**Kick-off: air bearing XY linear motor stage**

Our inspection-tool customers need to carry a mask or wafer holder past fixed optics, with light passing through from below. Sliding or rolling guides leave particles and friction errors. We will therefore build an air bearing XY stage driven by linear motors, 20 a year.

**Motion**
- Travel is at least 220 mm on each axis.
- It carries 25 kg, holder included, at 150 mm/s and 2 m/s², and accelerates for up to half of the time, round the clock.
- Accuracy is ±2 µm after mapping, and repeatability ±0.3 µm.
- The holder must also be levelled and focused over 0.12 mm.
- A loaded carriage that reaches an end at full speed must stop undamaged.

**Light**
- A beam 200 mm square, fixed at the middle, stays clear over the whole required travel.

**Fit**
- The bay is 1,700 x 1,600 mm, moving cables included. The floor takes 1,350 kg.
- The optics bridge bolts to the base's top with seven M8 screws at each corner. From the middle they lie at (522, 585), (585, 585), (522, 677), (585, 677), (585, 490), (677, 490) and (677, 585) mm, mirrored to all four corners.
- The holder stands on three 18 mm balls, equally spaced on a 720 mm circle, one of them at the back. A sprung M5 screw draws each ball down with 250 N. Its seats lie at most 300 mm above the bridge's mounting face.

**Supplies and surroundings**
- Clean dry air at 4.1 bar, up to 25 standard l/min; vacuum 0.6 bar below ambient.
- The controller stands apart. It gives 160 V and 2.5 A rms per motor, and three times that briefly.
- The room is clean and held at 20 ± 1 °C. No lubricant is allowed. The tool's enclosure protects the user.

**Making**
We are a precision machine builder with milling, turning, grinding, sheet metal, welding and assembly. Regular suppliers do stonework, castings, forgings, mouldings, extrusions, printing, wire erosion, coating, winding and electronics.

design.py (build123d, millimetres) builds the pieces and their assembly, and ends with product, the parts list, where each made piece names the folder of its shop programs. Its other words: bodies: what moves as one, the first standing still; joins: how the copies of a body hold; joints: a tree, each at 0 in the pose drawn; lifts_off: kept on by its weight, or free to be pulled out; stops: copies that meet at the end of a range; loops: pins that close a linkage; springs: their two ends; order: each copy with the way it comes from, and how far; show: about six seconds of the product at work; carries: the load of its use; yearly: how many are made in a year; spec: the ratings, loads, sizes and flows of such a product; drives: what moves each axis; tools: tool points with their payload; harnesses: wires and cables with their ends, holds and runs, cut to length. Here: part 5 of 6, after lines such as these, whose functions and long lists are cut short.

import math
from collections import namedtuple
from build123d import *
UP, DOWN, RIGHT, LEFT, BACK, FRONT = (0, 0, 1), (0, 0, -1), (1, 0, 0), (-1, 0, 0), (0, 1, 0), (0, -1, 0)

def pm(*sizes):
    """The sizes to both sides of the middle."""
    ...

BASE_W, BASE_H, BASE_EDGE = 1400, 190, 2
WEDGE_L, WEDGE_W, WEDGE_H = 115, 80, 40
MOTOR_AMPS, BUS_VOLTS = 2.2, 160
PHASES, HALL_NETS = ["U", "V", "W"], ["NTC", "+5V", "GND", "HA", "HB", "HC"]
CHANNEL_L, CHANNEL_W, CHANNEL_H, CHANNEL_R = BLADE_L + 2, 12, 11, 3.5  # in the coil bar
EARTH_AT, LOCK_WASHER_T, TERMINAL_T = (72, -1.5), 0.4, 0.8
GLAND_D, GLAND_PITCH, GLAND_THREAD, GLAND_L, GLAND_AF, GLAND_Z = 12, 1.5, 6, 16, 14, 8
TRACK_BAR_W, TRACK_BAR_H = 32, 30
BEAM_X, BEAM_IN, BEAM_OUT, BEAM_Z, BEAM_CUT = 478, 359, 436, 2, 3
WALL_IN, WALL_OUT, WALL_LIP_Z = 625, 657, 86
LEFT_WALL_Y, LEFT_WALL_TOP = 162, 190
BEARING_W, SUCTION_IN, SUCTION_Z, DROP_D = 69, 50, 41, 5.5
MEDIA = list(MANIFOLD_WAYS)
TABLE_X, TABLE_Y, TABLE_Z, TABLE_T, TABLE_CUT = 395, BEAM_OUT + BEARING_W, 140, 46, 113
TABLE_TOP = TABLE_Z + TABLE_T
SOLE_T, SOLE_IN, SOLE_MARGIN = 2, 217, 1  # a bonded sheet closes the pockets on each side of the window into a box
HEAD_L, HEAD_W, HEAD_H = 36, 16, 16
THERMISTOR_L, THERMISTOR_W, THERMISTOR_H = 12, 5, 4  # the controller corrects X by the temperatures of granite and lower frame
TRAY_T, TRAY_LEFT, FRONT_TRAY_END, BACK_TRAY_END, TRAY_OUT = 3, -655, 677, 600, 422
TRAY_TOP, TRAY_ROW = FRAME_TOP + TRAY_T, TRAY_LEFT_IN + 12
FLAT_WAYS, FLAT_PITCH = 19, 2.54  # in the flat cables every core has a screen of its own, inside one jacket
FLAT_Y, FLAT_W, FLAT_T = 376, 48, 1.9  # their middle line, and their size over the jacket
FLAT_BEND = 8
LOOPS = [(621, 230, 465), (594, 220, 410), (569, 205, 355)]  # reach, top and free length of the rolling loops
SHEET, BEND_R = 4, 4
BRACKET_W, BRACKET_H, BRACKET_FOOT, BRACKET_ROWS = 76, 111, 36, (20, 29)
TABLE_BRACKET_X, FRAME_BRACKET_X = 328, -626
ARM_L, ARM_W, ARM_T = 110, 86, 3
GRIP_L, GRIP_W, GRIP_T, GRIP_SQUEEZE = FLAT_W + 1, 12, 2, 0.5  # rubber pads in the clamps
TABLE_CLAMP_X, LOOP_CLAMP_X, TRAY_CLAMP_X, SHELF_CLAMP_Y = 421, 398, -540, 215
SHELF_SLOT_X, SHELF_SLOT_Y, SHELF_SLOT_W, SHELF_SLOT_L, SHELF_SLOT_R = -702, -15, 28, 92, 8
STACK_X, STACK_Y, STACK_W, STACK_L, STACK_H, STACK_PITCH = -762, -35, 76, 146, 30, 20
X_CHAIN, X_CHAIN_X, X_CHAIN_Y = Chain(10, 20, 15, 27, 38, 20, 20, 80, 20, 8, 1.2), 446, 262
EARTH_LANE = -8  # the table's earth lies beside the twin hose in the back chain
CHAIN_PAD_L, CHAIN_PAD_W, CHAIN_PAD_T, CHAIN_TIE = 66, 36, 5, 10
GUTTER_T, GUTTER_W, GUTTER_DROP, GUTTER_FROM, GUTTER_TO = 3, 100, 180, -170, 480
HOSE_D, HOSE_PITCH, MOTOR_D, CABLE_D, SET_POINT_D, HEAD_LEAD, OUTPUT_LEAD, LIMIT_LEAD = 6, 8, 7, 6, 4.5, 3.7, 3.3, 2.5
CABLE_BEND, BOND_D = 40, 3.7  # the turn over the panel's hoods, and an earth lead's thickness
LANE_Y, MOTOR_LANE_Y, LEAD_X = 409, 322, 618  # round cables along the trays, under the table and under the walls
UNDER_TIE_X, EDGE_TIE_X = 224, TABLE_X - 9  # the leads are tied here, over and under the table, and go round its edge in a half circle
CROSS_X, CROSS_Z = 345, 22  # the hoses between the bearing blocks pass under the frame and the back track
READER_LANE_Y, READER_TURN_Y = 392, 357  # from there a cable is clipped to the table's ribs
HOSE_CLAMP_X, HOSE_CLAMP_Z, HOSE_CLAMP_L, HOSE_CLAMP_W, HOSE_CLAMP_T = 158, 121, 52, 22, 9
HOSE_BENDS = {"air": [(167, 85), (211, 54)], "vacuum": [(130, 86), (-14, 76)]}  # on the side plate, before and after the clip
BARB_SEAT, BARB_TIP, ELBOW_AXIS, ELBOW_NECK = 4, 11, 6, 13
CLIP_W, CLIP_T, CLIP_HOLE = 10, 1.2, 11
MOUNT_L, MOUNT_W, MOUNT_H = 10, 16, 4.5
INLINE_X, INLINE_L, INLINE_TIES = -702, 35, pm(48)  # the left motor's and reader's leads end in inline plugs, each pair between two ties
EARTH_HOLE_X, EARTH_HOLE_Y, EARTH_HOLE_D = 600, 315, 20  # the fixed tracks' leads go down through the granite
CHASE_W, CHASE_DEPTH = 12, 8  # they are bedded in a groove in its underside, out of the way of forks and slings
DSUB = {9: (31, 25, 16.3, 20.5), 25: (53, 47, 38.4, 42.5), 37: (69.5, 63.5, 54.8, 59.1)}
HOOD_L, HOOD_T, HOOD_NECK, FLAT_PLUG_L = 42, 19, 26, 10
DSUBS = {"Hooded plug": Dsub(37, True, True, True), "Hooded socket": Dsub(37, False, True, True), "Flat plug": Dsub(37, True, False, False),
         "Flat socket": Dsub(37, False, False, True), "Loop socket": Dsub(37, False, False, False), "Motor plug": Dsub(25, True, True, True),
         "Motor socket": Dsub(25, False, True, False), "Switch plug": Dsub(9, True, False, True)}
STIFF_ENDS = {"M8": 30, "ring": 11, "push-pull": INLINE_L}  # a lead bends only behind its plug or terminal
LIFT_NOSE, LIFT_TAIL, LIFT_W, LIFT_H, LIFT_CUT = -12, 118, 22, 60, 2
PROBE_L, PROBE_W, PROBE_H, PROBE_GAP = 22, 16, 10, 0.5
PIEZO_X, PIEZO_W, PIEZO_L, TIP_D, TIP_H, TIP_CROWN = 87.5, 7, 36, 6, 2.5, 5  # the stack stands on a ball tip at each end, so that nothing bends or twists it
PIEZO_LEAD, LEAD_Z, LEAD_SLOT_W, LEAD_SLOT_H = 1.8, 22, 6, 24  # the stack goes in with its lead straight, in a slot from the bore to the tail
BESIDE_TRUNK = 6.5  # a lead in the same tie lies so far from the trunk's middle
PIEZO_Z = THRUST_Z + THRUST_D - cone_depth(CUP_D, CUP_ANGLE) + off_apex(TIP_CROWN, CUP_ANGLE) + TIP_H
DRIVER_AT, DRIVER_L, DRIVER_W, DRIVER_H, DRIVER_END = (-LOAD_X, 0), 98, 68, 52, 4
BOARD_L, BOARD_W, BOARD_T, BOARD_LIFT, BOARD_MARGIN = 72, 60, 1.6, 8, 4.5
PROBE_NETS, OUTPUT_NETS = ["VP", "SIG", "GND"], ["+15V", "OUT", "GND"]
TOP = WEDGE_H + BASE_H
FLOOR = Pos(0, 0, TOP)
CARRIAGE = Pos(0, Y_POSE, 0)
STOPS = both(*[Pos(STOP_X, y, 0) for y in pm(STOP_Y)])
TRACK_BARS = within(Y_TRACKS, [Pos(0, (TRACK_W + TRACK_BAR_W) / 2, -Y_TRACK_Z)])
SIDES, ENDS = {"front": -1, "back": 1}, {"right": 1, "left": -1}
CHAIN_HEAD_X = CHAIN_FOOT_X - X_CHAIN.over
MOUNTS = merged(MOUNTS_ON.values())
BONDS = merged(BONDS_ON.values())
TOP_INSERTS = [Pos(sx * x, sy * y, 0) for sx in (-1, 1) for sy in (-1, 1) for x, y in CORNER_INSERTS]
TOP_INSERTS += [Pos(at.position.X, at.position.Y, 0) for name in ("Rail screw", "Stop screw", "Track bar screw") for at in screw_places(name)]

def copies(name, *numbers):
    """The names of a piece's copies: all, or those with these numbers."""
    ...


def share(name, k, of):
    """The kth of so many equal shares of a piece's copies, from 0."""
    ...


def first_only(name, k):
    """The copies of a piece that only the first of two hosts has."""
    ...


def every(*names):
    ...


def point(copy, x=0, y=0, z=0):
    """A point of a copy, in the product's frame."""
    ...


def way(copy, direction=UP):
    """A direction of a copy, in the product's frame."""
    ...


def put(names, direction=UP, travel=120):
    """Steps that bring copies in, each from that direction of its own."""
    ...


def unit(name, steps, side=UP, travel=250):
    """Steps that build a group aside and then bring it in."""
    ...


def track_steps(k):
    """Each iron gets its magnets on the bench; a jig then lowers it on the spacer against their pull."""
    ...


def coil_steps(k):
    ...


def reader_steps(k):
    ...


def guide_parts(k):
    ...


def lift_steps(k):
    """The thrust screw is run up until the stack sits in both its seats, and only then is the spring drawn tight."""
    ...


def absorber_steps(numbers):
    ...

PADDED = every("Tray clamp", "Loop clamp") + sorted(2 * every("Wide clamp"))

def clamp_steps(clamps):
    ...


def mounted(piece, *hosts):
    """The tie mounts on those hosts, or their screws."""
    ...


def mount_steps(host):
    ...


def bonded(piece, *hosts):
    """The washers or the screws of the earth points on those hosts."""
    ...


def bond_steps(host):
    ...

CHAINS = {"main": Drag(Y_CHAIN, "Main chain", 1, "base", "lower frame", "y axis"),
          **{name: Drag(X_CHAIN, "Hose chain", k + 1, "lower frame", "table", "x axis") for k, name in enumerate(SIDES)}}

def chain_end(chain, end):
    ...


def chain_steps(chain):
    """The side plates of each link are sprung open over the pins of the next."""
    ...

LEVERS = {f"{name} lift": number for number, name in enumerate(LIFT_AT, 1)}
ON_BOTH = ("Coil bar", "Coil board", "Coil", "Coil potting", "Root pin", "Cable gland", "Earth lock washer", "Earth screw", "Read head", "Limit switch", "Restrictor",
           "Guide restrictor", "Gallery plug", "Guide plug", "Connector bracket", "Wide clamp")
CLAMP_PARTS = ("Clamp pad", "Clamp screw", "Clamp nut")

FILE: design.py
ON_TABLE = [
    *every("Table", "Table sole", "Side plate", "Sensor bar", "Coil hanger", "Cable arm", "Chain pad", "Hose clamp", "Hose clip", "Hose elbow", "Plate plug", "Driver plate",
           "Driver case", "Driver end", "Gap probe", "Board spacer", "Sensor board", "Table coil screw", "Hanger screw", "Table screw", "Sensor bar screw",
           "Table bracket screw", "Hose clamp screw", "Clip screw", "Chain pad screw", "Probe screw", "Driver plate screw", "Driver screw", "Board screw", "Plate dowel",
           "Lift body", "Piezo stack", "Thrust screw", "Preload spring", "Preload washer", "Preload screw", "Lift screw", "Head screw", "Limit screw",
           "Hose chain head", "Chain head screw"),
    *bonded("Bonding screw", "table", "deck"), *bonded("Bonding washer", "table", "deck"),
    *[copy for name in ON_BOTH for copy in share(name, 1, 2)],
    *[copy for name in ("Jack post", *CLAMP_PARTS) for copy in share(name, 2, 3)], *share("Hooded plug", 1, 2), *every("Loop socket"),
    *[copy for name in ("Tie mount", "Mount screw") for copy in mounted(name, "front bar", "back bar", "underside", "table", "lifts")],
]
IN_BASE, IN_RAILS = copies("Top insert")[:len(TOP_INSERTS)] + every("Side insert"), copies("Top insert")[len(TOP_INSERTS):]

ORDER = [
    *put(every("Levelling wedge")), *unit("granite", [*put(every("Base")), *put(IN_BASE), *put(every("Name plate"))]),  # on trestles, where it also gets its earth leads
    *put(every("Rail")), *put(IN_RAILS), *put(every("Rail screw")), *put(every("Encoder scale") + share("Limit magnet", 0, 2)),
    *[step for k, side in enumerate(("right", "left")) for step in unit(f"{side} track", [
        *track_steps(k), *put(share("Track bar", k, 2), BACK), *put(share("Track screw", k, 4)), *bond_steps(side)])],
    *put(every("Track bar screw")), *put(every("Stone sensor")),

    *[step for k, (name, more) in enumerate((("Bearing block", every("Fin plug", "Block dowel")), ("Support block", []))) for step in unit(name.lower(), [
        *put(every(name)), *put(share("Restrictor", k, 4) + share("Gallery plug", k, 4) + share("Block plug", k, 2) + share("Block barb", k, 2) + guide_parts(k) + more),
        *put(share("O-ring", k, 2)), *put(share("Manifold", k, 2)), *put(share("Manifold screw", k, 2))])],
    *[step for k, side in enumerate(("front", "back")) for step in unit(f"{side} beam", [
        *track_steps(k + 2), *put(share("Guide beam", k, 2), FRONT), *put(share("Track screw", k + 2, 4) + first_only("Beam dowel", k)), *bond_steps(side),
        *mount_steps("back beam") * (side == "back")])],
    *unit("frame", [*put(every("Lower frame")), {"put": every("Frame sole"), "from": list(DOWN), "travel": 30}, *mount_steps("frame underside"), *bond_steps("frame underside"), *bond_steps("frame")]),
    *put(every("Beam screw", "Block screw", "Wing dowel")), *put(every("Long encoder scale") + share("Limit magnet", 1, 2) + every("Temperature sensor")),
    *put(copies("Hose barb")[2:8] + every("Manifold plug"), travel=20),
    *[step for k, side in enumerate(("right", "left")) for step in unit(f"{side} wing", [*put(share("Wing", k, 2)), *reader_steps(k)])],
    *put(every("Short wing screw", "Long wing screw")),
    *[step for k, side in enumerate(("Right", "Left")) for step in unit(f"{side.lower()} coil unit", [
        *coil_steps(k), *put(every(f"{side} wall")), *put(share("Coil screw", k, 2)), *mount_steps(f"{side.lower()} wall")])],
    *put(every("Wall screw")), *put(share("Lock nut", 1, 2)), *absorber_steps(range(5, 9)),
    *[step for n in range(1, 5) for step in unit(f"stop {n}", [*put(copies("Stop block", n)), *put(copies("Lock nut", n)), *absorber_steps([n])], (0, math.copysign(1, STOPS[n - 1].position.Y), 0))],
    *put(every("Stop screw")),
    *[step for k, side in enumerate(SIDES) for step in unit(f"{side} tray", [
        *put(every(f"{side.title()} tray")), *put(share("Bracket nut", k, 2) + share("Clamp nut", k, 6), travel=20), *mount_steps("tray end") * (side == "front")])],
    *put(every("Tray screw")), *mount_steps("frame"),
    *[step for k, side in enumerate(("front", "back")) for step in unit(f"{side} frame bracket", [
        *put(copies("Connector bracket", k + 1)), *put(share("Flat socket", k, 2), DOWN), *put(share("Jack post", 2 + k, 6))])],
    *put(every("Frame bracket screw")), *put(share("Flat plug", 1, 2)),
    *unit("shelf beam", [*put(every("Shelf beam")), *mount_steps("shelf beam")], LEFT), *put(every("Shelf beam screw")),
    *unit("shelf", [*put(every("Shelf")), *put(every("Stack nut", "Edge strip") + share("Clamp nut", 1, 3) + copies("Chain nut", 3, 4), travel=20), *mount_steps("shelf")]), *put(every("Shelf screw", "Stack spacer")),
    *unit("supply panel", [
        *put(every("Gutter")), *put(copies("Chain nut", 1, 2) + every("Bridge nut") + every("Inlet block", "Grommet")), *put(every("Inlet screw", "Inlet fitting", "Pressure switch") + copies("Hose barb", 1, 2), travel=30),
        *put(share("Hooded plug", 0, 2) + copies("Motor plug")[:4] + every("Switch plug"), DOWN), *put(every("Panel jack post")),
        *put(every("Main chain foot")), *put(every("Main chain screw")), *mount_steps("gutter"), *put(every("Cable bridge")), *put(every("Bridge screw")), *mount_steps("bridge")], LEFT),
    *put(every("Earth bar")), *put(every("Gutter screw")), *bond_steps("earth bar"), *chain_steps("main"), *put(every("Main head screw"), travel=60),
    *put(every("Wall cover")), *put(every("Cover screw")),
    *unit("connector stack", [*put(every("Connector plate")), *put(every("Hooded socket"), DOWN), *put(share("Jack post", 0, 3)), *put(share("Flat plug", 0, 2))]),
    *put(every("Stack screw")),
    *put(every("Motor bracket")), *put(every("Motor bracket screw")), *put(copies("Motor plug")[4:], DOWN), *put(every("Motor jack post")), *put(every("Motor socket")),
    *clamp_steps(every("Tray clamp", "Loop clamp") + share("Wide clamp", 0, 2)), *put(copies("Clamp screw")[:8] + every("Loop clamp screw")),
    *[step for k, side in enumerate(("front", "back")) for step in unit(f"{side} side plate", [
        *put(share("Sensor bar", k, 2)), *reader_steps(k + 2), *mount_steps(f"{side} bar"),
        *put(share("Side plate", k, 2), FRONT), *put(share("Sensor bar screw", k, 2)),
        *put(share("Restrictor", k + 2, 4) + share("Gallery plug", k + 2, 4) + guide_parts(k + 2) + share("Plate plug", k, 2) + share("Hose elbow", k, 2) + first_only("Plate dowel", k))], (FRONT, BACK)[k])],
    *unit("table", [
        *put(every("Table")), *put(every("Table sole"), DOWN),
        *[step for k, side in enumerate(("front", "back")) for step in unit(f"{side} coil unit", [
            *coil_steps(k + 2), *put(share("Coil hanger", k, 2), FRONT), *put(share("Table coil screw", k, 2))], DOWN)],
        *put(every("Hanger screw")), *mount_steps("underside"), *put(copies("Hose clip")[4:]), *put(copies("Clip screw")[4:]), *bond_steps("table")]),
    *put(every("Table screw")),
    *[step for k, side in enumerate(SIDES) for step in unit(f"{side} arm", [*put(share("Cable arm", k, 2)), *put(share("Clamp nut", 4 + k, 6), travel=20)])],
    *put(every("Chain pad", "Board spacer")), *put(share("Connector bracket", 1, 2)), *put(every("Table bracket screw", "Chain pad screw")),
    *mount_steps("table"), *bond_steps("deck"), *put(every("Hose chain foot")), *put(every("Chain screw")), *chain_steps("front"), *chain_steps("back"), *put(every("Chain head screw")),
    *put(share("Hooded plug", 1, 2), DOWN), *put(share("Jack post", 2, 3)), *put(every("Loop socket")),
    *clamp_steps(share("Wide clamp", 1, 2)), *put(share("Clamp screw", 2, 3)),
    *unit("piezo driver", [*put(every("Driver plate")), {"put": every("Driver case", "Driver end"), "from": list(UP), "travel": 60}, *put(every("Driver screw"))]),
    *put(every("Driver plate screw", "Gap probe")), *put(every("Probe screw")),
    *[step for k, name in enumerate(LEVERS) for step in unit(name, lift_steps(k))], *put(every("Lift screw")), *mount_steps("lifts"),
    *put(every("Sensor board")), *put(every("Board screw")),
    *put(every("Hose clamp") + copies("Hose clip")[:4]), *put(every("Hose clamp screw") + copies("Clip screw")[:4]),
]


def cores(nets, colours, amps, size=""):
    return [(net, f"{colour} {size}".strip(), amps) for net, colour in zip(nets, colours.split())]


# The cores of each kind of cable, in the order of their pins
POWER = cores([*PHASES, "PE"], "black red white green-yellow", MOTOR_AMPS, "0.5 mm2")
HALLS = cores(HALL_NETS, "grey orange blue yellow green violet", 0.02, "0.08 mm2")
HEAD_SUPPLY = cores(["+5V", "GND"], "brown white", 0.12)
ENCODER = HEAD_SUPPLY + cores([line + pole for line in ("SENSE", "SIN", "COS", "REF") for pole in "+-"], "pink black red blue yellow green violet grey", 0.01)
LIMIT = cores(["+5V", "GND", "LIMIT"], "orange black pink", 0.01)
SCREEN, SIGNAL_SCREEN = [cores([net], "bare", 0, "0.08 mm2") for net in ("PE", "GND")]  # drain wires
SCREENED_HALLS = SIGNAL_SCREEN + HALLS  # in a motor cable they have a screen of their own
MOTOR, READER = POWER + SCREEN + SCREENED_HALLS, ENCODER + SCREEN + LIMIT
PROBE, OUTPUT = [cores(nets, "brown black blue", amps) + SIGNAL_SCREEN for nets, amps in ((PROBE_NETS, 0.02), (OUTPUT_NETS, 0.05))]
DRIVER_SUPPLY = cores(["+15V", "+15V", "GND", "GND"], "brown white blue black", 0.2) + SCREEN
SET_POINTS = cores([f"FOCUS{k}{pole}" for k in (1, 2, 3) for pole in "+-"], "brown white blue black grey pink", 0.01) + SCREEN


def shared(lines, count):
    """So many fine cores with a pin each in the place of every core; they are joined at the drive, and at the coil or the read head's plug."""
    return [(net, colour.split()[0], round(amps / count, 2)) for net, colour, amps in lines for _ in range(count)]


FLAT_MOTOR = shared(POWER, 3)[:-1] + SCREEN + SCREENED_HALLS  # to a motor of the table; the drain wire is the earth's third core
FEEDBACK = shared(HEAD_SUPPLY, 2) + READER[len(HEAD_SUPPLY):]
SIGNAL_PINS = (*range(6, 16), *range(24, 33))  # of a flat cable without phases

# Each link has a key of its own: that pin alone is left out of its plugs, and that cavity is stopped in its sockets, so no plug enters another link's socket
Link = namedtuple("Link", "lines key")
LINKS = {"front": [Link(FLAT_MOTOR, 9), Link(FEEDBACK, 3), Link(DRIVER_SUPPLY, 5)], "back": [Link(SET_POINTS, 2), Link(FLAT_MOTOR, 11), Link(FEEDBACK, 4)],
         "right": [Link(MOTOR, 6), Link(FEEDBACK, 1)], "left": [Link(MOTOR, 7), Link(FEEDBACK, 2)]}


def at(x, y, z):
    """A point of the lower frame or the table, in the product's frame."""
    return [round(v, 2) for v in (FLOOR * CARRIAGE * Pos(x, y, z)).position]


def dsub_end(drawn, mate, link=None):
    """Where the cable leaves the back of a D-subminiature connector."""
    ways, pins, hooded, fixed = DSUBS[drawn.rsplit("-", 1)[0]]
    side, key = -1 if fixed else 1, {"keyed": f"pin {link.key} left out" if pins else f"keying plug in cavity {link.key}"} if link else {}
    return {"on": mate, "drawn": drawn, "by": f"D-sub {ways}", "at": point(drawn, z=side * (HOOD_L if hooded else FLAT_PLUG_L)), "out": way(drawn, (0, 0, side)), "row": way(drawn, RIGHT), **key}


def barb_end(number, kind="Hose barb"):
    fitting = f"{kind}-{number}"
    return {"on": fitting, "by": "fitting", "at": point(fitting, z=BARB_SEAT), "out": way(fitting)}


def elbow_end(number):
    fitting = f"Hose elbow-{number}"
    return {"on": fitting, "by": "fitting", "at": point(fitting, ELBOW_NECK, 0, ELBOW_AXIS), "out": way(fitting, RIGHT)}


def end_of(copy, by, reach, height, out):
    """Where a lead leaves that end of a copy which faces out."""
    return {"on": copy, "by": by, "at": [a + reach * b for a, b in zip(point(copy, z=height), out)], "out": list(out)}


def flat_hold(clamp, layer):
    pad = f"Clamp pad-{PADDED.index(clamp) + 1}"
    return {"by": pad, "at": point(pad, z=(layer - 2.5) * FLAT_T + GRIP_SQUEEZE), "along": way(clamp, RIGHT), "row": way(clamp, BACK)}


def grip(copy, x, z):
    return {"by": copy, "at": point(copy, x, 0, z), "along": way(copy, BACK)}


def ties(name, d=CABLE_D, across=0):
    """Ties round a bundle of that diameter on the mounts of one way."""
    saddles = {key: f"Tie mount-{k + 1}" for k, key in enumerate(MOUNTS) if key.rsplit(" ", 1)[0] == name}
    return {key: {"tie": saddle, "at": point(saddle, 0, across, MOUNT_H + 0.5 + d / 2), "along": way(saddle, RIGHT), "row": way(saddle, BACK)} for key, saddle in saddles.items()}


def bundle(*diameters):
    return 1.2 * math.hypot(*diameters)


def led(spots, *via):
    """A run through the named ends and holds, each free length that of a smooth curve through the points between them, plus any ease given as a number."""
    def start(spot):
        stiff = STIFF_ENDS.get(spot.get("by", "").partition(" ")[0])
        return Vector(spot["at"]) + Vector(spot["out"]) * stiff if stiff else spot["at"]

    def leaving(spot, toward):
        line = Vector(spot.get("out") or spot["along"])
        return line if "out" in spot or line.dot(Vector(toward) - Vector(spot["at"])) > 0 else -line

    steps, path, ease = [via[0]], [], 0
    for item in via[1:]:
        if isinstance(item, str):
            a, b = spots[steps[-1]], spots[item]
            line = [start(a), *path, start(b)]
            curve = Edge.make_spline([*map(Vector, line)], tangents=[leaving(a, line[1]), -leaving(b, line[-2])])
            count = 3 * len(path) + 2
            steps += [round(curve.length + 0.3 + ease), *[[round(v, 1) for v in curve @ (k / count)] for k in range(1, count)], item]
            path, ease = [], 0
        elif isinstance(item, int):
            ease = item
        else:
            path.append(item)
    return steps


def chained(spots, foot, head, chain):
    """The run through a chain, from the tie at its fixed end to the tie at its moving end."""
    c, bracket = CHAINS[chain].size, chain_end(chain, "foot")
    low, high, line = Vector(spots[foot]["at"]), Vector(spots[head]["at"]), Vector(way(bracket, RIGHT))
    lying = (c.links * c.pitch - math.pi * c.r - c.over) / 2
    lower, upper = [line.dot(Vector(point(bracket, lying)) - tie) for tie in (low, high)]
    r = (high.Z - low.Z) / 2
    points = [low + line * lower, low + line * (lower + c.r) + Vector(0, 0, r), high + line * upper]
    return {"via": [foot, round(lower + upper + math.pi * (r + c.r) / 2), *[[round(v, 1) for v in p] for p in points], head], "chain": True}


def arch(hood, gather):
    """The top of the quarter turn that a cable makes from an upright hood toward the spot where it joins others."""
    line = (Vector(gather["at"][:2]) - Vector(hood["at"][:2])).normalized()
    return Vector(hood["at"]) + (line + Vector(UP)) * CABLE_BEND


def pins_of(lines, ways):
    """The pins that these cores take. Across a D-subminiature, the phases lie at one end, their Hall lines at the other,
    and the signals of all other links between them, so that no phase has a signal's pin."""
    if ways not in DSUB:
        return list(range(1, len(lines) + 1))
    across, half = [1 + k // 2 + k % 2 * (ways // 2 + 1) for k in range(ways)], len(lines) // 2
    if lines in (MOTOR, FLAT_MOTOR):
        return across[:half] + across[half - len(lines):]
    return across[ways // 2 - half:][:len(lines)]


def cable(start, end, lines, d, colour="black", start_pins=None, end_pins=None):
    pins = [given or range(1, len(lines) + 1) for given in (start_pins, end_pins)]
    make = f"{len(lines) - len(SCREEN)}x0.08"
    if lines in (MOTOR, FLAT_MOTOR):
        make = (f"{len(POWER)}x0.5" if lines is MOTOR else f"{len(lines) - len(SCREEN + SCREENED_HALLS)}x0.08") + f"+{len(HALLS)}x0.08 separately"
    return {"kind": f"{colour} {make} screened robot cable", "d": d, "from": start, "to": end,
            "cores": [[net, str(a), str(b), shade, amps] for (net, shade, amps), a, b in zip(lines, *pins)]}


def extension(start, end, lines, colour, ways, end_ways=None):
    """A cable between two connectors, with a pin for every core."""
    return cable(start, end, lines, MOTOR_D if lines in (MOTOR, FLAT_MOTOR) else CABLE_D, colour, pins_of(lines, ways), pins_of(lines, end_ways or ways))


def motor_lead(start, lines, colour, ways=25):
    """A cable from a hood into a coil bar, where the cores of each net are twisted together with its drain wire."""
    nets = [net for net, _, _ in POWER + HALLS]
    return cable(start, "coil", lines, MOTOR_D, colour, pins_of(lines, ways), [nets.index(net) + 1 for net, _, _ in lines])


def feedback_cable(start, end, ways, end_ways):
    """The last cable before a read head's plug, where the two cores of each pole meet in one pin. Its signals are twisted in pairs."""
    plus, minus, *others = pins_of(READER, end_ways)
    return cable(start, end, FEEDBACK, CABLE_D, "black", pins_of(FEEDBACK, ways), [plus, plus, minus, minus, *others])


def ribbon(start, end, link, colour):
    """A flat cable between two 37-way connectors; its screens are clamped to both shells, and its spare cores are earthed."""
    used = dict(zip(pins_of(link.lines, 37), link.lines))
    if len(used) < FLAT_WAYS:
        used = dict.fromkeys(SIGNAL_PINS, *SCREEN) | used
    return {"kind": f"{colour} singly screened ribbon {FLAT_WAYS}-way {FLAT_PITCH} pitch", "from": start, "to": end,
            "cores": [[net, str(pin), str(pin), colour, amps] for pin, (net, _, amps) in used.items()]}


def stuck(copy, x, y, z, layer):
    return {"by": "glue", "on": copy, "at": at(x, y, z + (layer + 0.5) * FLAT_T), "along": list(RIGHT), "row": list(BACK)}


def flat_drop(spots, plug, foot, layer):
    """The run of a flat cable from its plug straight down to the bracket's foot."""
    (x, y, top), low = spots[plug]["at"], spots[foot]["at"][2]
    x += FLAT_BEND + layer * FLAT_T
    return [plug, round(top - low + min(26, (top - low) / 2) + 3), [x, y, top - FLAT_BEND], [x, y, low + FLAT_BEND], foot]


def rolling_flat(name, k):
    """From the frame's bracket along the tray, then round the loop to the table's bracket. The lowest at the start is the outermost in the loop."""
    n, y, up, (reach, top, length) = list(SIDES).index(name), SIDES[name] * FLAT_Y, 2 - k, LOOPS[k]
    link, number, r = LINKS[name][k], 1 + 3 * n + up, (top - TRAY_TOP) / 2
    ends = {"frame": dsub_end(f"Flat plug-{7 + 3 * n + k}", f"Flat socket-{1 + 3 * n + k}", link),
            "table": {**dsub_end(f"Loop socket-{number}", f"Hooded plug-{6 + number}", link), "after": f"Loop socket-{number}"}}
    pads = {f"pad {j + 1}": stuck(f"{name.title()} tray-1", x, y, TRAY_TOP, k) for j, x in enumerate(range(-405, 300, 135))}
    holds = {"frame foot": stuck(f"Connector bracket-{n + 1}", FRAME_BRACKET_X + BRACKET_FOOT - 2, y, TRAY_TOP + SHEET, k), "tray": flat_hold(f"Tray clamp-{n + 1}", k), **pads,
             "loop": flat_hold(f"Loop clamp-{n + 1}", k), "arm": flat_hold(f"Wide clamp-{n + 3}", up),
             "table foot": stuck(f"Connector bracket-{n + 3}", TABLE_BRACKET_X + BRACKET_FOOT - 2, y, TABLE_TOP + ARM_T + SHEET, up)}
    spots = {**ends, **holds}
    loop = [at(reach - 2 * r, y, TRAY_TOP + (k + 1) * FLAT_T), *[at(reach - r + r * math.sin(math.radians(a)), y, top - r - (r - (k + 1.5) * FLAT_T) * math.cos(math.radians(a))) for a in range(0, 181, 45)]]
    return {"name": f"{name} rolling cable {k + 1}", "after": "Clamp screw-1", "ends": ends, "holds": holds,
            "runs": [flat_drop(spots, "frame", "frame foot", k), led(spots, "frame foot", "tray", *pads, "loop"), ["loop", length, *loop, "arm"],
                     led(spots, "arm", "table foot"), flat_drop(spots, "table", "table foot", up)],
            "cables": [ribbon("frame", "table", link, "light blue")]}


def shelf_flat(name, k):
    """From the connector stack along the shelf, folded once, and down to the frame's bracket."""
    n, side = list(SIDES).index(name), SIDES[name]
    link, number, y, rise = LINKS[name][k], 4 + k if n else 3 - k, side * FLAT_Y, 1.5 * k * FLAT_T
    ends = {"stack": dsub_end(f"Flat plug-{number}", f"Hooded socket-{number}", link), "frame": dsub_end(f"Flat socket-{1 + 3 * n + k}", f"Flat plug-{7 + 3 * n + k}", link)}
    clamp, x = flat_hold(f"Wide clamp-{n + 1}", k), 2 - WALL_OUT + rise
    fold = [at(STACK_X, side * 250, LEFT_WALL_TOP + (k + 0.5) * FLAT_T), *[at(*spot, LEFT_WALL_TOP + 20 + rise) for spot in ((STACK_X, side * 330), (STACK_X, y), (STACK_X + 35, y))],
            at(-690, y, LEFT_WALL_TOP + 8 + rise), at(x, y, LEFT_WALL_TOP + 8 + rise), [x, *ends["frame"]["at"][1:]]]
    return {"name": f"{name} shelf cable {k + 1}", "after": "Stack screw-1", "ends": ends, "holds": {"clamp": clamp},
            "runs": [{"via": ["stack", 0, [*ends["stack"]["at"][:2], clamp["at"][2]], "clamp", 0, *fold, "frame"], "dressed": True}],
            "cables": [ribbon("stack", "frame", link, "grey")]}


def hose(start, end):
    return {"kind": "black PU hose 6x4", "d": HOSE_D, "from": start, "to": end}


def single_hose(name, after, ends, holds, runs):
    return {"name": name, "after": after, "ends": ends, "holds": holds, "runs": runs, "cables": [hose("in", "out")]}


def supply_hose(k):
    """Air (0) or vacuum (1) from the inlet block through the main chain to the left manifold."""
    across = (0.5 - k) * HOSE_D
    ends, shelf, frame = {"in": barb_end(1 + k), "out": barb_end(7 + k)}, ties("supply hoses shelf", across=-across), ties("supply tray", across=-across) | ties("supply", across=-across)
    holds = {**ties("supply hoses foot", across=across), **ties("supply hoses head", HOSE_D + 2, -across), **shelf, **ties("supply hoses beam", across=across), **frame}
    spots = {**ends, **holds}
    return single_hose(f"{MEDIA[k]} supply", "Gutter screw-1", ends, holds, [
        led(spots, "in", "supply hoses foot 1"), chained(spots, "supply hoses foot 1", "supply hoses head 1", "main"),
        led(spots, "supply hoses head 1", *shelf, at(-738 - across, -238, 152), "supply hoses beam 1", *frame, "out")])


def cross_hose(k):
    """From the left bearing block under the frame and along the back beam to the right one."""
    across = (0.5 - k) * HOSE_D
    ends = {"in": barb_end(3 + k, "Block barb"), "out": barb_end(1 + k, "Block barb")}
    left, lane, right = [ties(name, across=across) for name in ("left cross", "back lane", "right cross")]
    holds, corners = left | lane | right, [at(x, BEAM_IN - 32, CROSS_Z + across + 2) for x in pm(CROSS_X - 8)]
    return single_hose(f"{MEDIA[k]} across", "Beam screw-1", ends, holds, [led(ends | holds, "in", *left, corners[0], 3, *lane, corners[1], 3, *reversed(right), "out")])


def pad_tie(name, across=0):
    """The tie behind a small chain's head."""
    spot = at(CHAIN_HEAD_X, SIDES[name] * X_CHAIN_Y + across, TABLE_TOP + CHAIN_PAD_T + 2.5 + HOSE_D / 2)
    return {"tie": f"Chain pad-{CHAINS[name].number}", "at": spot, "along": list(RIGHT), "row": list(BACK)}


def plate_hoses(name):
    """A twin hose for air and vacuum, from the right manifold through a small chain and over the table; split, it goes down a side plate."""
    n, side = list(SIDES).index(name), SIDES[name]
    plate, face, feed, foot, top = f"Side plate-{n + 1}", -BEARING_W - 5, f"{name} feed 1", f"{name} chain foot 1", ties(f"{name} hoses")
    ends, holds = {}, {**ties(f"{name} feed"), **ties(f"{name} chain foot"), "chain head": pad_tie(name), **top}
    runs = [{**run, "cover": "bonded"} for run in ({"via": led(holds, feed, at(386, side * 236, 122), foot)}, chained(holds, foot, "chain head", name),
                                                   {"via": led(holds, "chain head", at(298, side * 288, TABLE_TOP + 9), *top)})]
    for k, medium in enumerate(MEDIA):
        x = HOSE_CLAMP_X + (0.5 - k) * HOSE_PITCH
        start, clamp, clip, end = [f"{medium} {spot}" for spot in ("in", "clamp", "clip", "out")]
        ends |= {start: {**barb_end(3 + 2 * n + k), "after": "Tray screw-1"}, end: elbow_end(1 + 2 * n + k)}
        holds |= {clamp: grip(f"Hose clamp-{n + 1}", x - HOSE_CLAMP_X, (HOSE_D - GRIP_SQUEEZE) / 2), clip: grip(f"Hose clip-{2 + 2 * n - k}", 0, HOSE_D / 2 + CLIP_T)}
        edge = [point(plate, x + 22 * (1 - n), -45 - 12 * n, TABLE_TOP + 14), point(plate, x + 4 * (1 - n), face - 6 - 4 * n, TABLE_TOP - 12)]
        before, after = [point(plate, u, face, z) for u, z in HOSE_BENDS[medium]]
        runs += [led(ends | holds, start, feed), led(ends | holds, list(top)[-1], *edge, clamp, before, clip, after, end)]
    return {"name": f"{name} twin hose", "ends": ends, "holds": holds, "runs": runs, "cables": [hose(f"{medium} in", f"{medium} out") for medium in MEDIA]}


def rings(*names):
    """The ring terminals at these earth points."""
    screws = {name: f"Bonding screw-{list(BONDS).index(name) + 1}" for name in names}
    return {name: {"on": screw, "by": "ring M4", "at": point(screw, z=-TERMINAL_T), "out": way(screw, RIGHT), "row": way(screw)} for name, screw in screws.items()}


def dab(copy, spot, along):
    return {"by": "glue", "on": copy, "at": spot, "along": list(along)}


def earth_wire(start, end):
    return ["PE", f"{start}.1", f"{end}.1", "2.5 mm2 green-yellow flex"]


def earth_strap(start, end, after):
    ends = rings(start, end)
    return {"name": f"{end} earth", "after": after, "ends": ends, "runs": [led(ends, start, end)], "wires": [earth_wire(start, end)]}


def supply_earth():
    """The protective conductor comes from the host's frame to the earth bar."""
    ends = rings("supply way")
    ends["host"] = {"by": "open", "at": point(ends["supply way"]["on"], 110, 0, 2), "out": list(FRONT)}
    return {"name": "supply earth", "ends": ends, "runs": [led(ends, "host", "supply way")], "wires": [earth_wire("host", "supply way")]}


def table_earth():
    """From the lower frame through the back chain to the table, with no plug on the way."""
    ends, foot = rings("chain", "deck"), "back chain foot 1"
    ends["chain"]["after"] = "Tray screw-1"
    holds = {**ties("back chain foot", across=EARTH_LANE), "chain head": pad_tie("back", EARTH_LANE)}
    spots = {**ends, **holds}
    return {"name": "deck earth", "ends": ends, "holds": holds, "wires": [earth_wire("chain", "deck")],
            "runs": [led(spots, "chain", foot), chained(spots, foot, "chain head", "back"), led(spots, "chain head", at(319, 242, 192), "deck")]}


def track_earth(name):
    """From the earth bar along the groove under the granite and up through it to the end of a fixed track. It is bedded in epoxy before the slab is set down."""
    side, start, end = ENDS[name], f"{name} way", f"{name} track"
    ends = {key: {**ring, "after": ring["on"]} for key, ring in rings(start, end).items()}
    hole, y, low, edge = side * EARTH_HOLE_X, EARTH_HOLE_Y + side * CHASE_W / 4, WEDGE_H + CHASE_DEPTH - BOND_D / 2, -BASE_W / 2 - GUTTER_T - BOND_D / 2
    under = {f"under {k + 1}": dab("Base-1", [x, y, low], RIGHT) for k, x in enumerate(range(-660, hole - 40, 134))}
    holds = {"leg": {**dab("Gutter-1", [edge, y, WEDGE_H + 45], DOWN), "after": ends[start]["on"]}, **under}
    return {"name": f"{end} earth", "after": "Base-1", "ends": ends, "holds": holds, "wires": [earth_wire(start, end)],
            "runs": [led(ends | holds, start, "leg", [edge, y, low + 3], *under),
                     {"via": [list(under)[-1], 0, *[[hole, y, z] for z in (low, ends[end]["at"][2])], end], "dressed": True}]}


def coil_tail(number):
    """Inside a coil bar: behind the gland the motor cable's cores go on to the coil board and the earth screw."""
    bar, gland, board, screw = [f"{name}-{number}" for name in ("Coil bar", "Cable gland", "Coil board", "Earth screw")]
    along = way(bar, RIGHT)
    ends = {"coil": {"on": gland, "by": "strip", "at": point(gland, z=-GLAND_THREAD - 1), "along": along},
            **{end: {"board": board, "ref": ref, "after": f"Coil potting-{number}"} for end, ref in (("phases", "J1"), ("sensors", "J2"))},
            "earth": {"on": screw, "by": "ring M3", "at": point(bar, *EARTH_AT, CHANNEL_H - LOCK_WASHER_T), "out": along, "row": list(DOWN), "after": screw}}
    pads = [f"{end}.{pin}" for end, pins in (("phases", 3), ("earth", 1), ("sensors", 6)) for pin in range(1, pins + 1)]
    return {"ends": ends, "holds": {"gland": {"by": gland, "at": point(gland, z=(GLAND_L - GLAND_THREAD) / 2), "along": along}},
            "runs": [["gland", 12, "coil", 60, "phases"], ["coil", 29, "sensors"], ["coil", 65, "earth"]],
            "wires": [[net, f"coil.{pin}", pad, f"{shade} PTFE", amps] for pin, ((net, shade, amps), pad) in enumerate(zip(POWER + HALLS, pads), 1)]}


def reader_ends(number, out):
    """The leads of a read head and its limit switch leave their backs."""
    return {"head": end_of(f"Read head-{number}", "lead", HEAD_W / 2, HEAD_H / 2, out), "limit": end_of(f"Limit switch-{number}", "lead", HEAD_W / 2, HEAD_H / 2, out)}


def reader_leads(plug, ways=25):
    """A read head's lead, whose sense cores join the supply inside the head, and its limit switch's."""
    pins = pins_of(READER, ways)
    return [cable(plug, "head", ENCODER + SCREEN, HEAD_LEAD, start_pins=pins), cable(plug, "limit", SCREEN + LIMIT, LIMIT_LEAD, start_pins=pins[len(ENCODER):])]


INLINE_WAYS = {"left motor": len(MOTOR), "left reader": len(READER)}


def hatch_end(name, out, harness):
    """One half of the inline pair in a side plate's hatch; the table's half has the sockets."""
    bar, tie = f"Sensor bar-{list(SIDES).index(name) + 1}", ties(f"{name} reader", bundle(HEAD_LEAD, LIMIT_LEAD))[f"{name} reader 2"]
    return {"by": f"push-pull {len(READER)}", "mates": f"{name} {harness}.hatch", "body": "table", "at": list(Vector(tie["at"]) + Vector(way(bar, RIGHT)) * INLINE_TIES[0]), "out": way(bar, out)}


def bar_leads(name):
    """From a read head of the table and its limit switch along their bar to the plug in the hatch; they come out with the bar."""
    ends = {"hatch": hatch_end(name, RIGHT, "leads"), **reader_ends(3 + list(SIDES).index(name), (0, SIDES[name], 0))}
    holds, bar = ties(f"{name} reader", bundle(HEAD_LEAD, LIMIT_LEAD)), f"Sensor bar-{list(SIDES).index(name) + 1}"
    return {"name": f"{name} reader leads", "after": mounted("Mount screw", f"{name} bar")[-1], "ends": ends, "holds": holds, "cables": reader_leads("hatch", len(READER)),
            "runs": [led(ends | holds, "head", point(bar, -15, 14, 18), *holds, "hatch"), led(ends | holds, "limit", point(bar, 30, 10, 18), f"{name} reader 1")]}


def table_leads(name):
    """From two hoods on the table's bracket round the table's edge to the coil under it, and along the ribs to the hatch of the side plate.
    They are laid on the bench, and the hatch's socket hangs clear of the side plate while the table is lowered."""
    n, side = list(SIDES).index(name), SIDES[name]
    tail, sole = coil_tail(3 + n), f"Table sole-{2 - n}"
    hoods = {end: {**dsub_end(f"Hooded plug-{6 + number}", f"Loop socket-{number}", link), "after": f"Hooded plug-{6 + number}"}
             for end, number, link in zip(("motor", "feedback"), (3 + 2 * n, 2 + 2 * n), LINKS[name][n:])}
    ends, whole, y = {**hoods, **tail["ends"], "hatch": {**hatch_end(name, LEFT, "reader leads"), "after": "Table screw-1"}}, bundle(MOTOR_D, CABLE_D), side * MOTOR_LANE_Y
    clips = {f"clip {number}": grip(f"Hose clip-{number}", 0, HOSE_D / 2 + CLIP_T) for number in ((5, 6, 7), (8,))[n]}
    holds = {**{key: {**tie, "after": tie["tie"].replace("Tie mount", "Mount screw")} for key, tie in ties(f"{name} motor", whole).items()}, **ties(f"{name} under", whole),
             **tail["holds"], **clips, "under sole": dab(sole, point(sole, SOLE_IN + 7, READER_LANE_Y, -CABLE_D / 2), RIGHT),
             "over sole": dab(sole, point(sole, 303, 430, SOLE_T + CABLE_D / 2), BACK)}
    spots, top, under = {**ends, **holds}, f"{name} motor 1", f"{name} under 2"
    lane = (at(171, 331, 134), *clips, at(171, 383, 135)) if n else (at(186, -357, 134), 3, *clips)
    drops = [led(spots, end, at(x, side * 342, (hoods[end]["at"][2] - TOP + 206) / 2), ease, top) for end, x, ease in zip(hoods, (243, 252), (8, 12 * n))]
    return {"name": f"{name} leads", "after": "Clip screw-5", "ends": ends, "holds": holds, "wires": tail["wires"],
            "runs": [*drops, led(spots, top, f"{name} motor 2", at(EDGE_TIE_X + 34, y, TABLE_Z + TABLE_T / 2), f"{name} under 1", under, 1 - n, "gland"), *tail["runs"],
                     led(spots, under, *lane, "under sole", point(sole, 286, 399, 6), "over sole", point(sole, 305, 451, -8), point(sole, 295, 474, -37), 8, "hatch")],
            "cables": [motor_lead("motor", FLAT_MOTOR, "white", 37), feedback_cable("feedback", "hatch", 37, len(READER))]}


def right_leads():
    """From the right coil, read head and limit switch up the wall's far end to the motor bracket."""
    tail, (motor, feedback) = coil_tail(1), LINKS["right"]
    ends = {"motor": dsub_end("Motor plug-6", "Motor socket-2", motor), "feedback": dsub_end("Motor plug-5", "Motor socket-1", feedback), **tail["ends"], **reader_ends(1, RIGHT)}
    holds = {"wall": ties("wall", bundle(MOTOR_D, HEAD_LEAD, LIMIT_LEAD))["wall 2"], "fork": {"at": at(636, 212, 138), "along": list(UP)}, **tail["holds"],
             **ties("right reader", bundle(HEAD_LEAD, LIMIT_LEAD))}
    spots = {**ends, **holds}
    return {"name": "right leads", "after": "Motor socket-1", "ends": ends, "holds": holds, "wires": tail["wires"],
            "runs": [led(spots, "motor", 3, "wall", at(640, 186, 177), "fork"), led(spots, "feedback", "wall"), led(spots, "gland", at(640, 185, 95), "fork"), *tail["runs"],
                     led(spots, "head", "right reader 1", "right reader 2", "fork"), led(spots, "limit", at(LEAD_X, -35, 94), "right reader 1")],
            "cables": [motor_lead("motor", MOTOR, "grey"), *reader_leads("feedback")]}


def inline_end(name, out, harness):
    """One half of an inline pair, which lies midway between its two ties; the trunk's half has the sockets."""
    first, second = [Vector(tie["at"]) for tie in ties(f"{name} pair").values()]
    return {"by": f"push-pull {INLINE_WAYS[name]}", "mates": f"{harness}.{name}", "body": "lower frame", "at": list((first + second) / 2), "out": list(out)}


def left_motor_lead():
    """From the left coil up behind the wall to its inline pair on the shelf."""
    tail = coil_tail(2)
    ends = {"left motor": inline_end("left motor", BACK, "frame trunk"), **tail["ends"]}
    holds = {**ties("left motor beam"), "shelf": ties("left motor pair")["left motor pair 2"], **tail["holds"]}
    return {"name": "left motor lead", "after": "Cover screw-1", "ends": ends, "holds": holds, "wires": tail["wires"],
            "runs": [led(ends | holds, "gland", at(-644, 208, 103), "left motor beam 1", at(-659, 222, 205), at(-692, 200, 212), "shelf", "left motor"), *tail["runs"]],
            "cables": [motor_lead("left motor", MOTOR, "grey", INLINE_WAYS["left motor"])]}


def left_reader_leads():
    """From the left read head and limit switch to their inline pair under the shelf."""
    ends, pair = {"left reader": inline_end("left reader", FRONT, "frame trunk"), **reader_ends(2, LEFT)}, bundle(HEAD_LEAD, LIMIT_LEAD)
    holds = {**ties("left reader", pair), **ties("left reader beam", pair), "shelf": ties("left reader pair")["left reader pair 1"]}
    spots = {**ends, **holds}
    return {"name": "left reader leads", "after": "Cover screw-1", "ends": ends, "holds": holds,
            "runs": [led(spots, "head", "left reader 1", "left reader 2", at(-626, -190, 102), "left reader beam 1", at(-700, -212, 140), at(-703, -196, 170), "shelf", "left reader"),
                     led(spots, "limit", at(-LEAD_X, 35, 94), "left reader 1")],
            "cables": reader_leads("left reader", INLINE_WAYS["left reader"])}


def frame_trunk():
    """From the supply panel through the main chain to the plugs of the left motor and reader, and along the front tray to those of the right ones; with them go the frame's earth and the lead of its temperature sensor."""
    panel, (motor, feedback) = {f"panel {k}": dsub_end(f"Motor plug-{k}", "Gutter-1", link) for k, link in enumerate(LINKS["right"] + LINKS["left"], 1)}, LINKS["right"]
    ends = {**panel, "motor": dsub_end("Motor socket-2", "Motor plug-6", motor), "feedback": dsub_end("Motor socket-1", "Motor plug-5", feedback), **rings("frame way", "frame"),
            "left motor": inline_end("left motor", FRONT, "left motor lead"), "left reader": inline_end("left reader", BACK, "left reader leads"),
            "frame sensor": end_of("Temperature sensor-1", "lead", THERMISTOR_L / 2, THERMISTOR_H / 2, LEFT)}
    pair = bundle(MOTOR_D, CABLE_D)
    whole, most = [bundle(*more, MOTOR_D, CABLE_D, CABLE_D, BOND_D, LIMIT_LEAD) for more in ([MOTOR_D], [])]
    shelf, lane, under = ties("frame trunk shelf", most), ties("front lane", pair), ties("tray end", pair)
    leg = dab("Gutter-1", point("Gutter-1", -GUTTER_T - BOND_D / 2, 275, -65), BACK)
    holds = {"gather": ties("frame trunk bridge", whole)["frame trunk bridge 1"], **ties("frame trunk foot", whole), **ties("frame trunk head", whole + 2), **shelf,
             **ties("frame trunk beam", pair), **lane, **under, "wall": ties("wall", pair)["wall 1"], "leg": leg, **ties("earth beam", bundle(BOND_D, LIMIT_LEAD)), **ties("earth tray", bundle(BOND_D, LIMIT_LEAD)),
             "over": ties("left motor pair")["left motor pair 1"], "under": ties("left reader pair")["left reader pair 2"]}
    spots, lane = {**ends, **holds}, list(lane)
    return {"name": "frame trunk", "after": "Clamp screw-1", "ends": ends, "holds": holds, "wires": [earth_wire("frame way", "frame")],
            "runs": [*[led(spots, name, arch(end, holds["gather"]), 5, "gather") for name, end in panel.items()], led(spots, "gather", "frame trunk foot 1"),
                     chained(spots, "frame trunk foot 1", "frame trunk head 1", "main"),
                     led(spots, "frame trunk head 1", *shelf, at(-722, -305, 156), at(-688, -340, 121), "frame trunk beam 1", lane[0], at(-580, -TRAY_OUT - 6, 123), *lane[1:-2],
                         at(LOOP_CLAMP_X, -TRAY_OUT - 3, 125), *lane[-2:], at(672, -390, 122), at(684, -352, 107), *under, at(650, -208, 122), at(642, -180, 170), "wall", 2, "motor"),
                     led(spots, "wall", "feedback"),
                     led(spots, "left motor", "over", at(SHELF_SLOT_X, 14, 172), at(-720, 55, 132), "frame trunk head 1"), led(spots, "left reader", "under", "frame trunk shelf 1"),
                     led(spots, "frame way", "leg", *[point("Grommet-1", z=z) for z in (-30, 0)], "frame trunk foot 1"),
                     {"via": led(spots, "frame trunk shelf 3", at(-718, -296, 146), "earth beam 1", "earth tray 1"), "cover": "sleeve"},
                     {"via": led(spots, "earth tray 1", "frame"), "cover": "sleeve"}, led(spots, "earth tray 1", at(-505, -305, 119), "frame sensor")],
            "cables": [extension("panel 1", "motor", MOTOR, "black", 25), feedback_cable("panel 2", "feedback", 25, 25),
                       extension("panel 3", "left motor", MOTOR, "grey", 25, INLINE_WAYS["left motor"]), feedback_cable("panel 4", "left reader", 25, INLINE_WAYS["left reader"]),
                       cable("panel 4", "frame sensor", cores(["FRAME+", "FRAME-"], "brown black", 0.01) + SCREEN, LIMIT_LEAD, start_pins=(12, 25, 9))]}  # two spare pins, and the screen's


def table_trunk():
    """Six cables from the supply panel through the main chain and the shelf to the connector stack."""
    links = LINKS["front"][::-1] + LINKS["back"]
    panel = {f"panel {k}": dsub_end(f"Hooded plug-{k}", "Gutter-1", link) for k, link in enumerate(links, 1)}
    stack = {f"stack {k}": dsub_end(f"Hooded socket-{k}", f"Flat plug-{k}", link) for k, link in enumerate(links, 1)}
    cables = [extension(a, b, link.lines, "grey", 37) for a, b, link in zip(panel, stack, links)]
    whole = bundle(*[line["d"] for line in cables])
    holds = {"gather": {"at": at(-768, 0, 86), "along": list(BACK)}, **ties("table trunk bridge", whole), **ties("table trunk foot", whole), **ties("table trunk head", whole + 2),
             "slot": {"at": at(SHELF_SLOT_X, SHELF_SLOT_Y, LEFT_WALL_TOP + 10), "along": list(UP)}}
    spots = {**panel, **stack, **holds}
    return {"name": "table trunk", "after": "Stack screw-1", "ends": {**panel, **stack}, "holds": holds,
            "runs": [*[{"via": led(spots, name, arch(end, holds["gather"]), 6, "gather"), "cover": "sleeve"} for name, end in panel.items()],
                     {"via": led(spots, "gather", "table trunk bridge 1", "table trunk foot 1"), "cover": "ties"},
                     chained(spots, "table trunk foot 1", "table trunk head 1", "main"),
                     {"via": led(spots, "table trunk head 1", at(-735, 40, 138), "slot"), "cover": "ties"},
                     *[led(spots, name, [(STACK_X + SHELF_SLOT_X) / 2, 0.65 * end["at"][1] + 0.35 * holds["slot"]["at"][1], end["at"][2] + 28], "slot") for name, end in stack.items()]],
            "cables": cables}


def switch_leads():
    """From the air and the vacuum switch and the granite's temperature sensor to their plug in the supply panel."""
    switches = {medium: end_of(f"Pressure switch-{k + 1}", "lead", 8, 28, FRONT) for k, medium in enumerate(MEDIA)}
    ends = {"panel": dsub_end("Switch plug-1", "Gutter-1"), **switches, "granite": end_of("Stone sensor-1", "lead", 0, 0, UP)}
    edge, z = TRACK_BARS[1].position.X - (TRACK_BAR_W + LIMIT_LEAD) / 2, TOP + 24
    holds = {f"bar {k}": dab("Track bar-2", [edge, y, z], BACK) for k, y in enumerate((150, 230, 308), 1)}
    return {"name": "switch leads", "after": "Gutter screw-1", "ends": ends, "holds": holds,
            "runs": [*[led(ends, "panel", medium) for medium in MEDIA], led(ends | holds, "panel", [-712, 86, TOP + 36], *holds, [edge, 322, z], "granite")],
            "cables": [*[cable("panel", medium, cores(["+24V", medium.upper()], "brown black", 0.1) + SCREEN, LIMIT_LEAD, start_pins=(1 + 3 * k, 2 + 3 * k, 3)) for k, medium in enumerate(MEDIA)],
                       cable("panel", "granite", cores(["STONE+", "STONE-"], "brown black", 0.01) + SCREEN, LIMIT_LEAD, start_pins=(6, 7, 3))]}


def driver_end(number, by, y, z):
    """A plug on the driver. A stack's lead is cut to length and gets its plug once it is laid."""
    end = f"Driver end-{number}"
    return {"on": end, "by": by, "at": point(end, DRIVER_END / 2, y, z), "out": way(end, RIGHT), "row": list(RIGHT), "keyed": "a coloured ring", "fitted_in_place": by == "SMA"}


def terminals(number):
    """The two terminal blocks of a sensor board as ends, and the spots where their cables begin."""
    board = f"Sensor board-{number}"
    blocks = {f"input {number}": ("J1", -11), f"output {number}": ("J2", 11)}
    return ({name: {"board": board, "ref": ref} for name, (ref, x) in blocks.items()},
            {name: {"at": point(board, x, -BOARD_W / 2 - 2, BOARD_T + 5), "out": way(board, FRONT)} for name, (ref, x) in blocks.items()})


def probe_end(name, out):
    probe = f"Gap probe-{LEVERS[f'{name} lift']}"
    return end_of(probe, "lead", (PROBE_L if out == LEFT else PROBE_W) / 2, PROBE_H / 2, way(probe, out))

def piezo_lead(name, socket, holds, *via):
    """From a stack along the slot in its lift's tail, and on by that way to its socket on the driver."""
    number = LEVERS[f"{name} lift"]
    stack, mouth = f"Piezo stack-{number}", point(f"Lift body-{number}", LIFT_TAIL - 8, 0, LEAD_Z - 1)
    ends = {"stack": {**end_of(stack, "lead", PIEZO_W / 2, LEAD_Z - PIEZO_Z, way(stack, RIGHT)), "after": stack}, "driver": socket}
    return {"name": f"{name} piezo", "ends": ends, "holds": holds, "runs": [led(ends | holds, "stack", mouth, *via, "driver")],
            "cables": [{"kind": "black coax RG178", "d": PIEZO_LEAD, "from": "stack", "to": "driver", "cores": [["PIEZO", "1", "1", "white", 0.02], ["GND", "2", "2", "bare", 0.02]]}]}


def piezo_leads():
    """The left lead goes straight to the driver's front; the other two are tied along the probe trunk, one over the other."""
    right, upper, lower = [ties(name, layers * PIEZO_LEAD, BESIDE_TRUNK) for name, layers in (("right band", 2), ("back band", 4), ("back band", 2))]
    from_right, from_back = dict([*right.items()][2:]), ties("back lift", PIEZO_LEAD) | dict([*lower.items()][2:])
    return [piezo_lead("right", driver_end(1, "SMA", -18, 43), from_right | upper, *from_right, at(274, 288, 198), at(222, 384, 195), *upper, 2),
            piezo_lead("back", driver_end(1, "SMA", -18, 27), from_back, at(134, 374, 203), at(110, 388, 199), "back lift 1", at(-20, 396, 192), *[*from_back][1:], 2),
            piezo_lead("left", driver_end(2, "SMA", -16, 41), ties("left lift", PIEZO_LEAD), at(-323, -56, 203), at(-336, -72, 199), "left lift 1", at(-340, -158, 212), at(-352, -125, 227))]


def left_probe():
    """From the left probe through a turn of spare lead to its board, and from there to the driver's front."""
    blocks, starts = terminals(1)
    ends = {"probe": probe_end("left", BACK), **blocks, "driver": driver_end(2, "M8 4", -22, 23)}
    holds = ties("left probe", bundle(OUTPUT_LEAD, LIMIT_LEAD)) | ties("left gap", OUTPUT_LEAD)
    spots = {**ends, **holds, **starts}
    turn = [at(-325, -235, 204), at(-321, -218, 230), at(-331, -190, 232), at(-343, -180, 208), at(-334, -180, 193)]
    return {"name": "left probe", "ends": ends, "holds": holds,
            "runs": [led(spots, "input 1", at(-273, -404, 196), "left probe 1", "left probe 2", *turn, "probe"), led(spots, "output 1", at(-262, -416, 194), "left probe 1"),
                     led(spots, "left probe 2", "left gap 1", "driver")],
            "cables": [cable("probe", "input 1", PROBE, LIMIT_LEAD, "white"), cable("output 1", "driver", OUTPUT, OUTPUT_LEAD)]}


def back_probe():
    blocks, starts = terminals(3)
    ends, holds = {"probe": probe_end("back", LEFT), "input 3": blocks["input 3"]}, ties("back probe", LIMIT_LEAD)
    return {"name": "back probe", "ends": ends, "holds": holds, "cables": [cable("probe", "input 3", PROBE, LIMIT_LEAD, "white")],
            "runs": [led({**ends, **holds, **starts}, "probe", *holds, at(-208, 411, 200), "input 3")]}


def probe_trunk():
    """Round the window to the lifts' driver: its supply from the front bracket, its set points from the back one, and the cables of two boards."""
    (front, front_starts), (rear, rear_starts) = terminals(2), terminals(3)
    plugs = {name: driver_end(1, *socket) for name, *socket in (("supply", "M8 5", 20, 11), ("set points", "M8 8", 20, 27), ("right gap", "M8 4", 20, 43), ("back gap", "M8 4", -18, 11))}
    ends = {"front": dsub_end("Hooded plug-7", "Loop socket-1", LINKS["front"][-1]), "back": dsub_end("Hooded plug-12", "Loop socket-6", LINKS["back"][0]), "probe": probe_end("right", FRONT),
            **front, "output 3": rear["output 3"], **plugs}
    right, back = ties("right band", bundle(CABLE_D, OUTPUT_LEAD)), ties("back band", bundle(CABLE_D, SET_POINT_D, OUTPUT_LEAD, OUTPUT_LEAD))
    holds = {**ties("right probe", bundle(OUTPUT_LEAD, LIMIT_LEAD)), "fork": {"at": at(284, -292, 199), "along": [0.6, 0.8, 0]}, **right, **back, **ties("right lift", LIMIT_LEAD)}
    spots = {**ends, **holds, **front_starts, **rear_starts}
    return {"name": "probe trunk", "ends": ends, "holds": holds,
            "runs": [led(spots, "front", at(250, -342, 220), "fork", at(330, -250, 197), *right, at(282, 290, 202), at(228, 390, 198), 2, *back),
                     *[led(spots, "back band 7", 2, name) for name in plugs], led(spots, "back", "back band 1"), led(spots, "output 3", at(-270, 420, 203), "back band 5"),
                     led(spots, "input 2", at(230, -410, 206), at(260, -390, 205), "right probe 1", "fork"), led(spots, "output 2", at(247, -402, 207), "right probe 1"),
                     led(spots, "probe", at(335, -164, 193), "right lift 1"), ["right lift 1", 140, at(334, -112, 196), at(348, -112, 196), at(362, -130, 200), at(365, -170, 203), "right band 1"]],
            "cables": [cable("front", "supply", DRIVER_SUPPLY, CABLE_D, "grey", pins_of(DRIVER_SUPPLY, 37)),
                       cable("back", "set points", SET_POINTS, SET_POINT_D, start_pins=pins_of(SET_POINTS, 37)), cable("probe", "input 2", PROBE, LIMIT_LEAD, "white"),
                       cable("output 2", "right gap", OUTPUT, OUTPUT_LEAD), cable("output 3", "back gap", OUTPUT, OUTPUT_LEAD)]}


# The controller stands apart, with the fuses, the current limits and the stop circuit; every line ends at the supply panel on the granite's left side.
# Motors: four drives on a 160 V bus, 2.2 A rms a phase; in a screen of their own, each motor cable also carries 5 V, three Hall signals and the thermistor's line.
#   The right and left motors (Y) are reached by the frame trunk, and from its sockets by their own leads. The front and back ones (X) are
#   reached by the table trunk, a shelf cable, a rolling cable and the front or back leads.
# Feedback: 5 V, 0.13 A from the drive to each motor's read head and limit switch, by the same ways in cables of their own. Two cores a pole lose 0.15 V
#   at most, and the drive holds 5 V at the head by the sense pair. The table's heads are plugged in behind the hatches of the side plates.
# Lifts: 15 V, 0.4 A from the host through the front bracket to the driver, and three set points through the back one. The driver feeds each probe
#   through its sensor board, takes the gap's signal back the same way, and gives each stack 0 to 120 V by its coaxial lead.
# Pressure switches: 24 V, 0.1 A, in the controller's enable loop, so that loss of air or vacuum stops the drives.
# Temperature: a thermistor in the granite, by the switches' plug, and one on the lower frame, by the left feedback's; the controller corrects X by both.
# Earth: from the host to the earth bar, and from there to both fixed tracks and, through the main chain, to the lower frame and its two tracks; on through the
#   back chain to the table, all in 2.5 mm2. Each coil bar has the earth core of its motor cable. Each drain wire is also clamped in its metal hood.
#   The anodising is masked under the earth bar, under the sockets' flanges and in the threads, which earths the gutter, the brackets and the lifts
# Air at 4.1 bar and vacuum at 0.6 bar: inlet block, left manifold and support block, bearing block and right manifold, side plates.
#   The 48 orifices pass 13 standard litres a minute, and the pump draws 8. After the lines' losses the table has 0.5 bar, which draws each lift face on with 770 N
#   and each guide face with 530 N, on films of 11 to 13 micron. The bearing block is drawn to its rail with 1400 N on a film of 9 micron, which the X motors' peak
#   takes to 6.5 or 12.5. It holds 970 N; past that, as in a blow on the table's absorbers, the support block's air face meets the left rail.
#   The suction also keeps the side plates from splaying: under the full payload their lift pads tilt by 70 microradians, 2.5 micron at an edge.
HARNESSES = [
    *[flat(name, k) for flat in (rolling_flat, shelf_flat) for name in SIDES for k in range(3)],
    table_trunk(), frame_trunk(), left_motor_lead(), left_reader_leads(), right_leads(), *map(bar_leads, SIDES), *map(table_leads, SIDES), switch_leads(), probe_trunk(), left_probe(), back_probe(), *piezo_leads(),
    supply_earth(), table_earth(), *map(track_earth, ENDS), *[earth_strap(f"{name} rib", f"{name} track", "Beam screw-1") for name in SIDES], earth_strap("coil bar", "table", bonded("Bonding screw", "table")[-1]),
    *[line(k) for line in (supply_hose, cross_hose) for k in range(2)], *map(plate_hoses, SIDES),
]
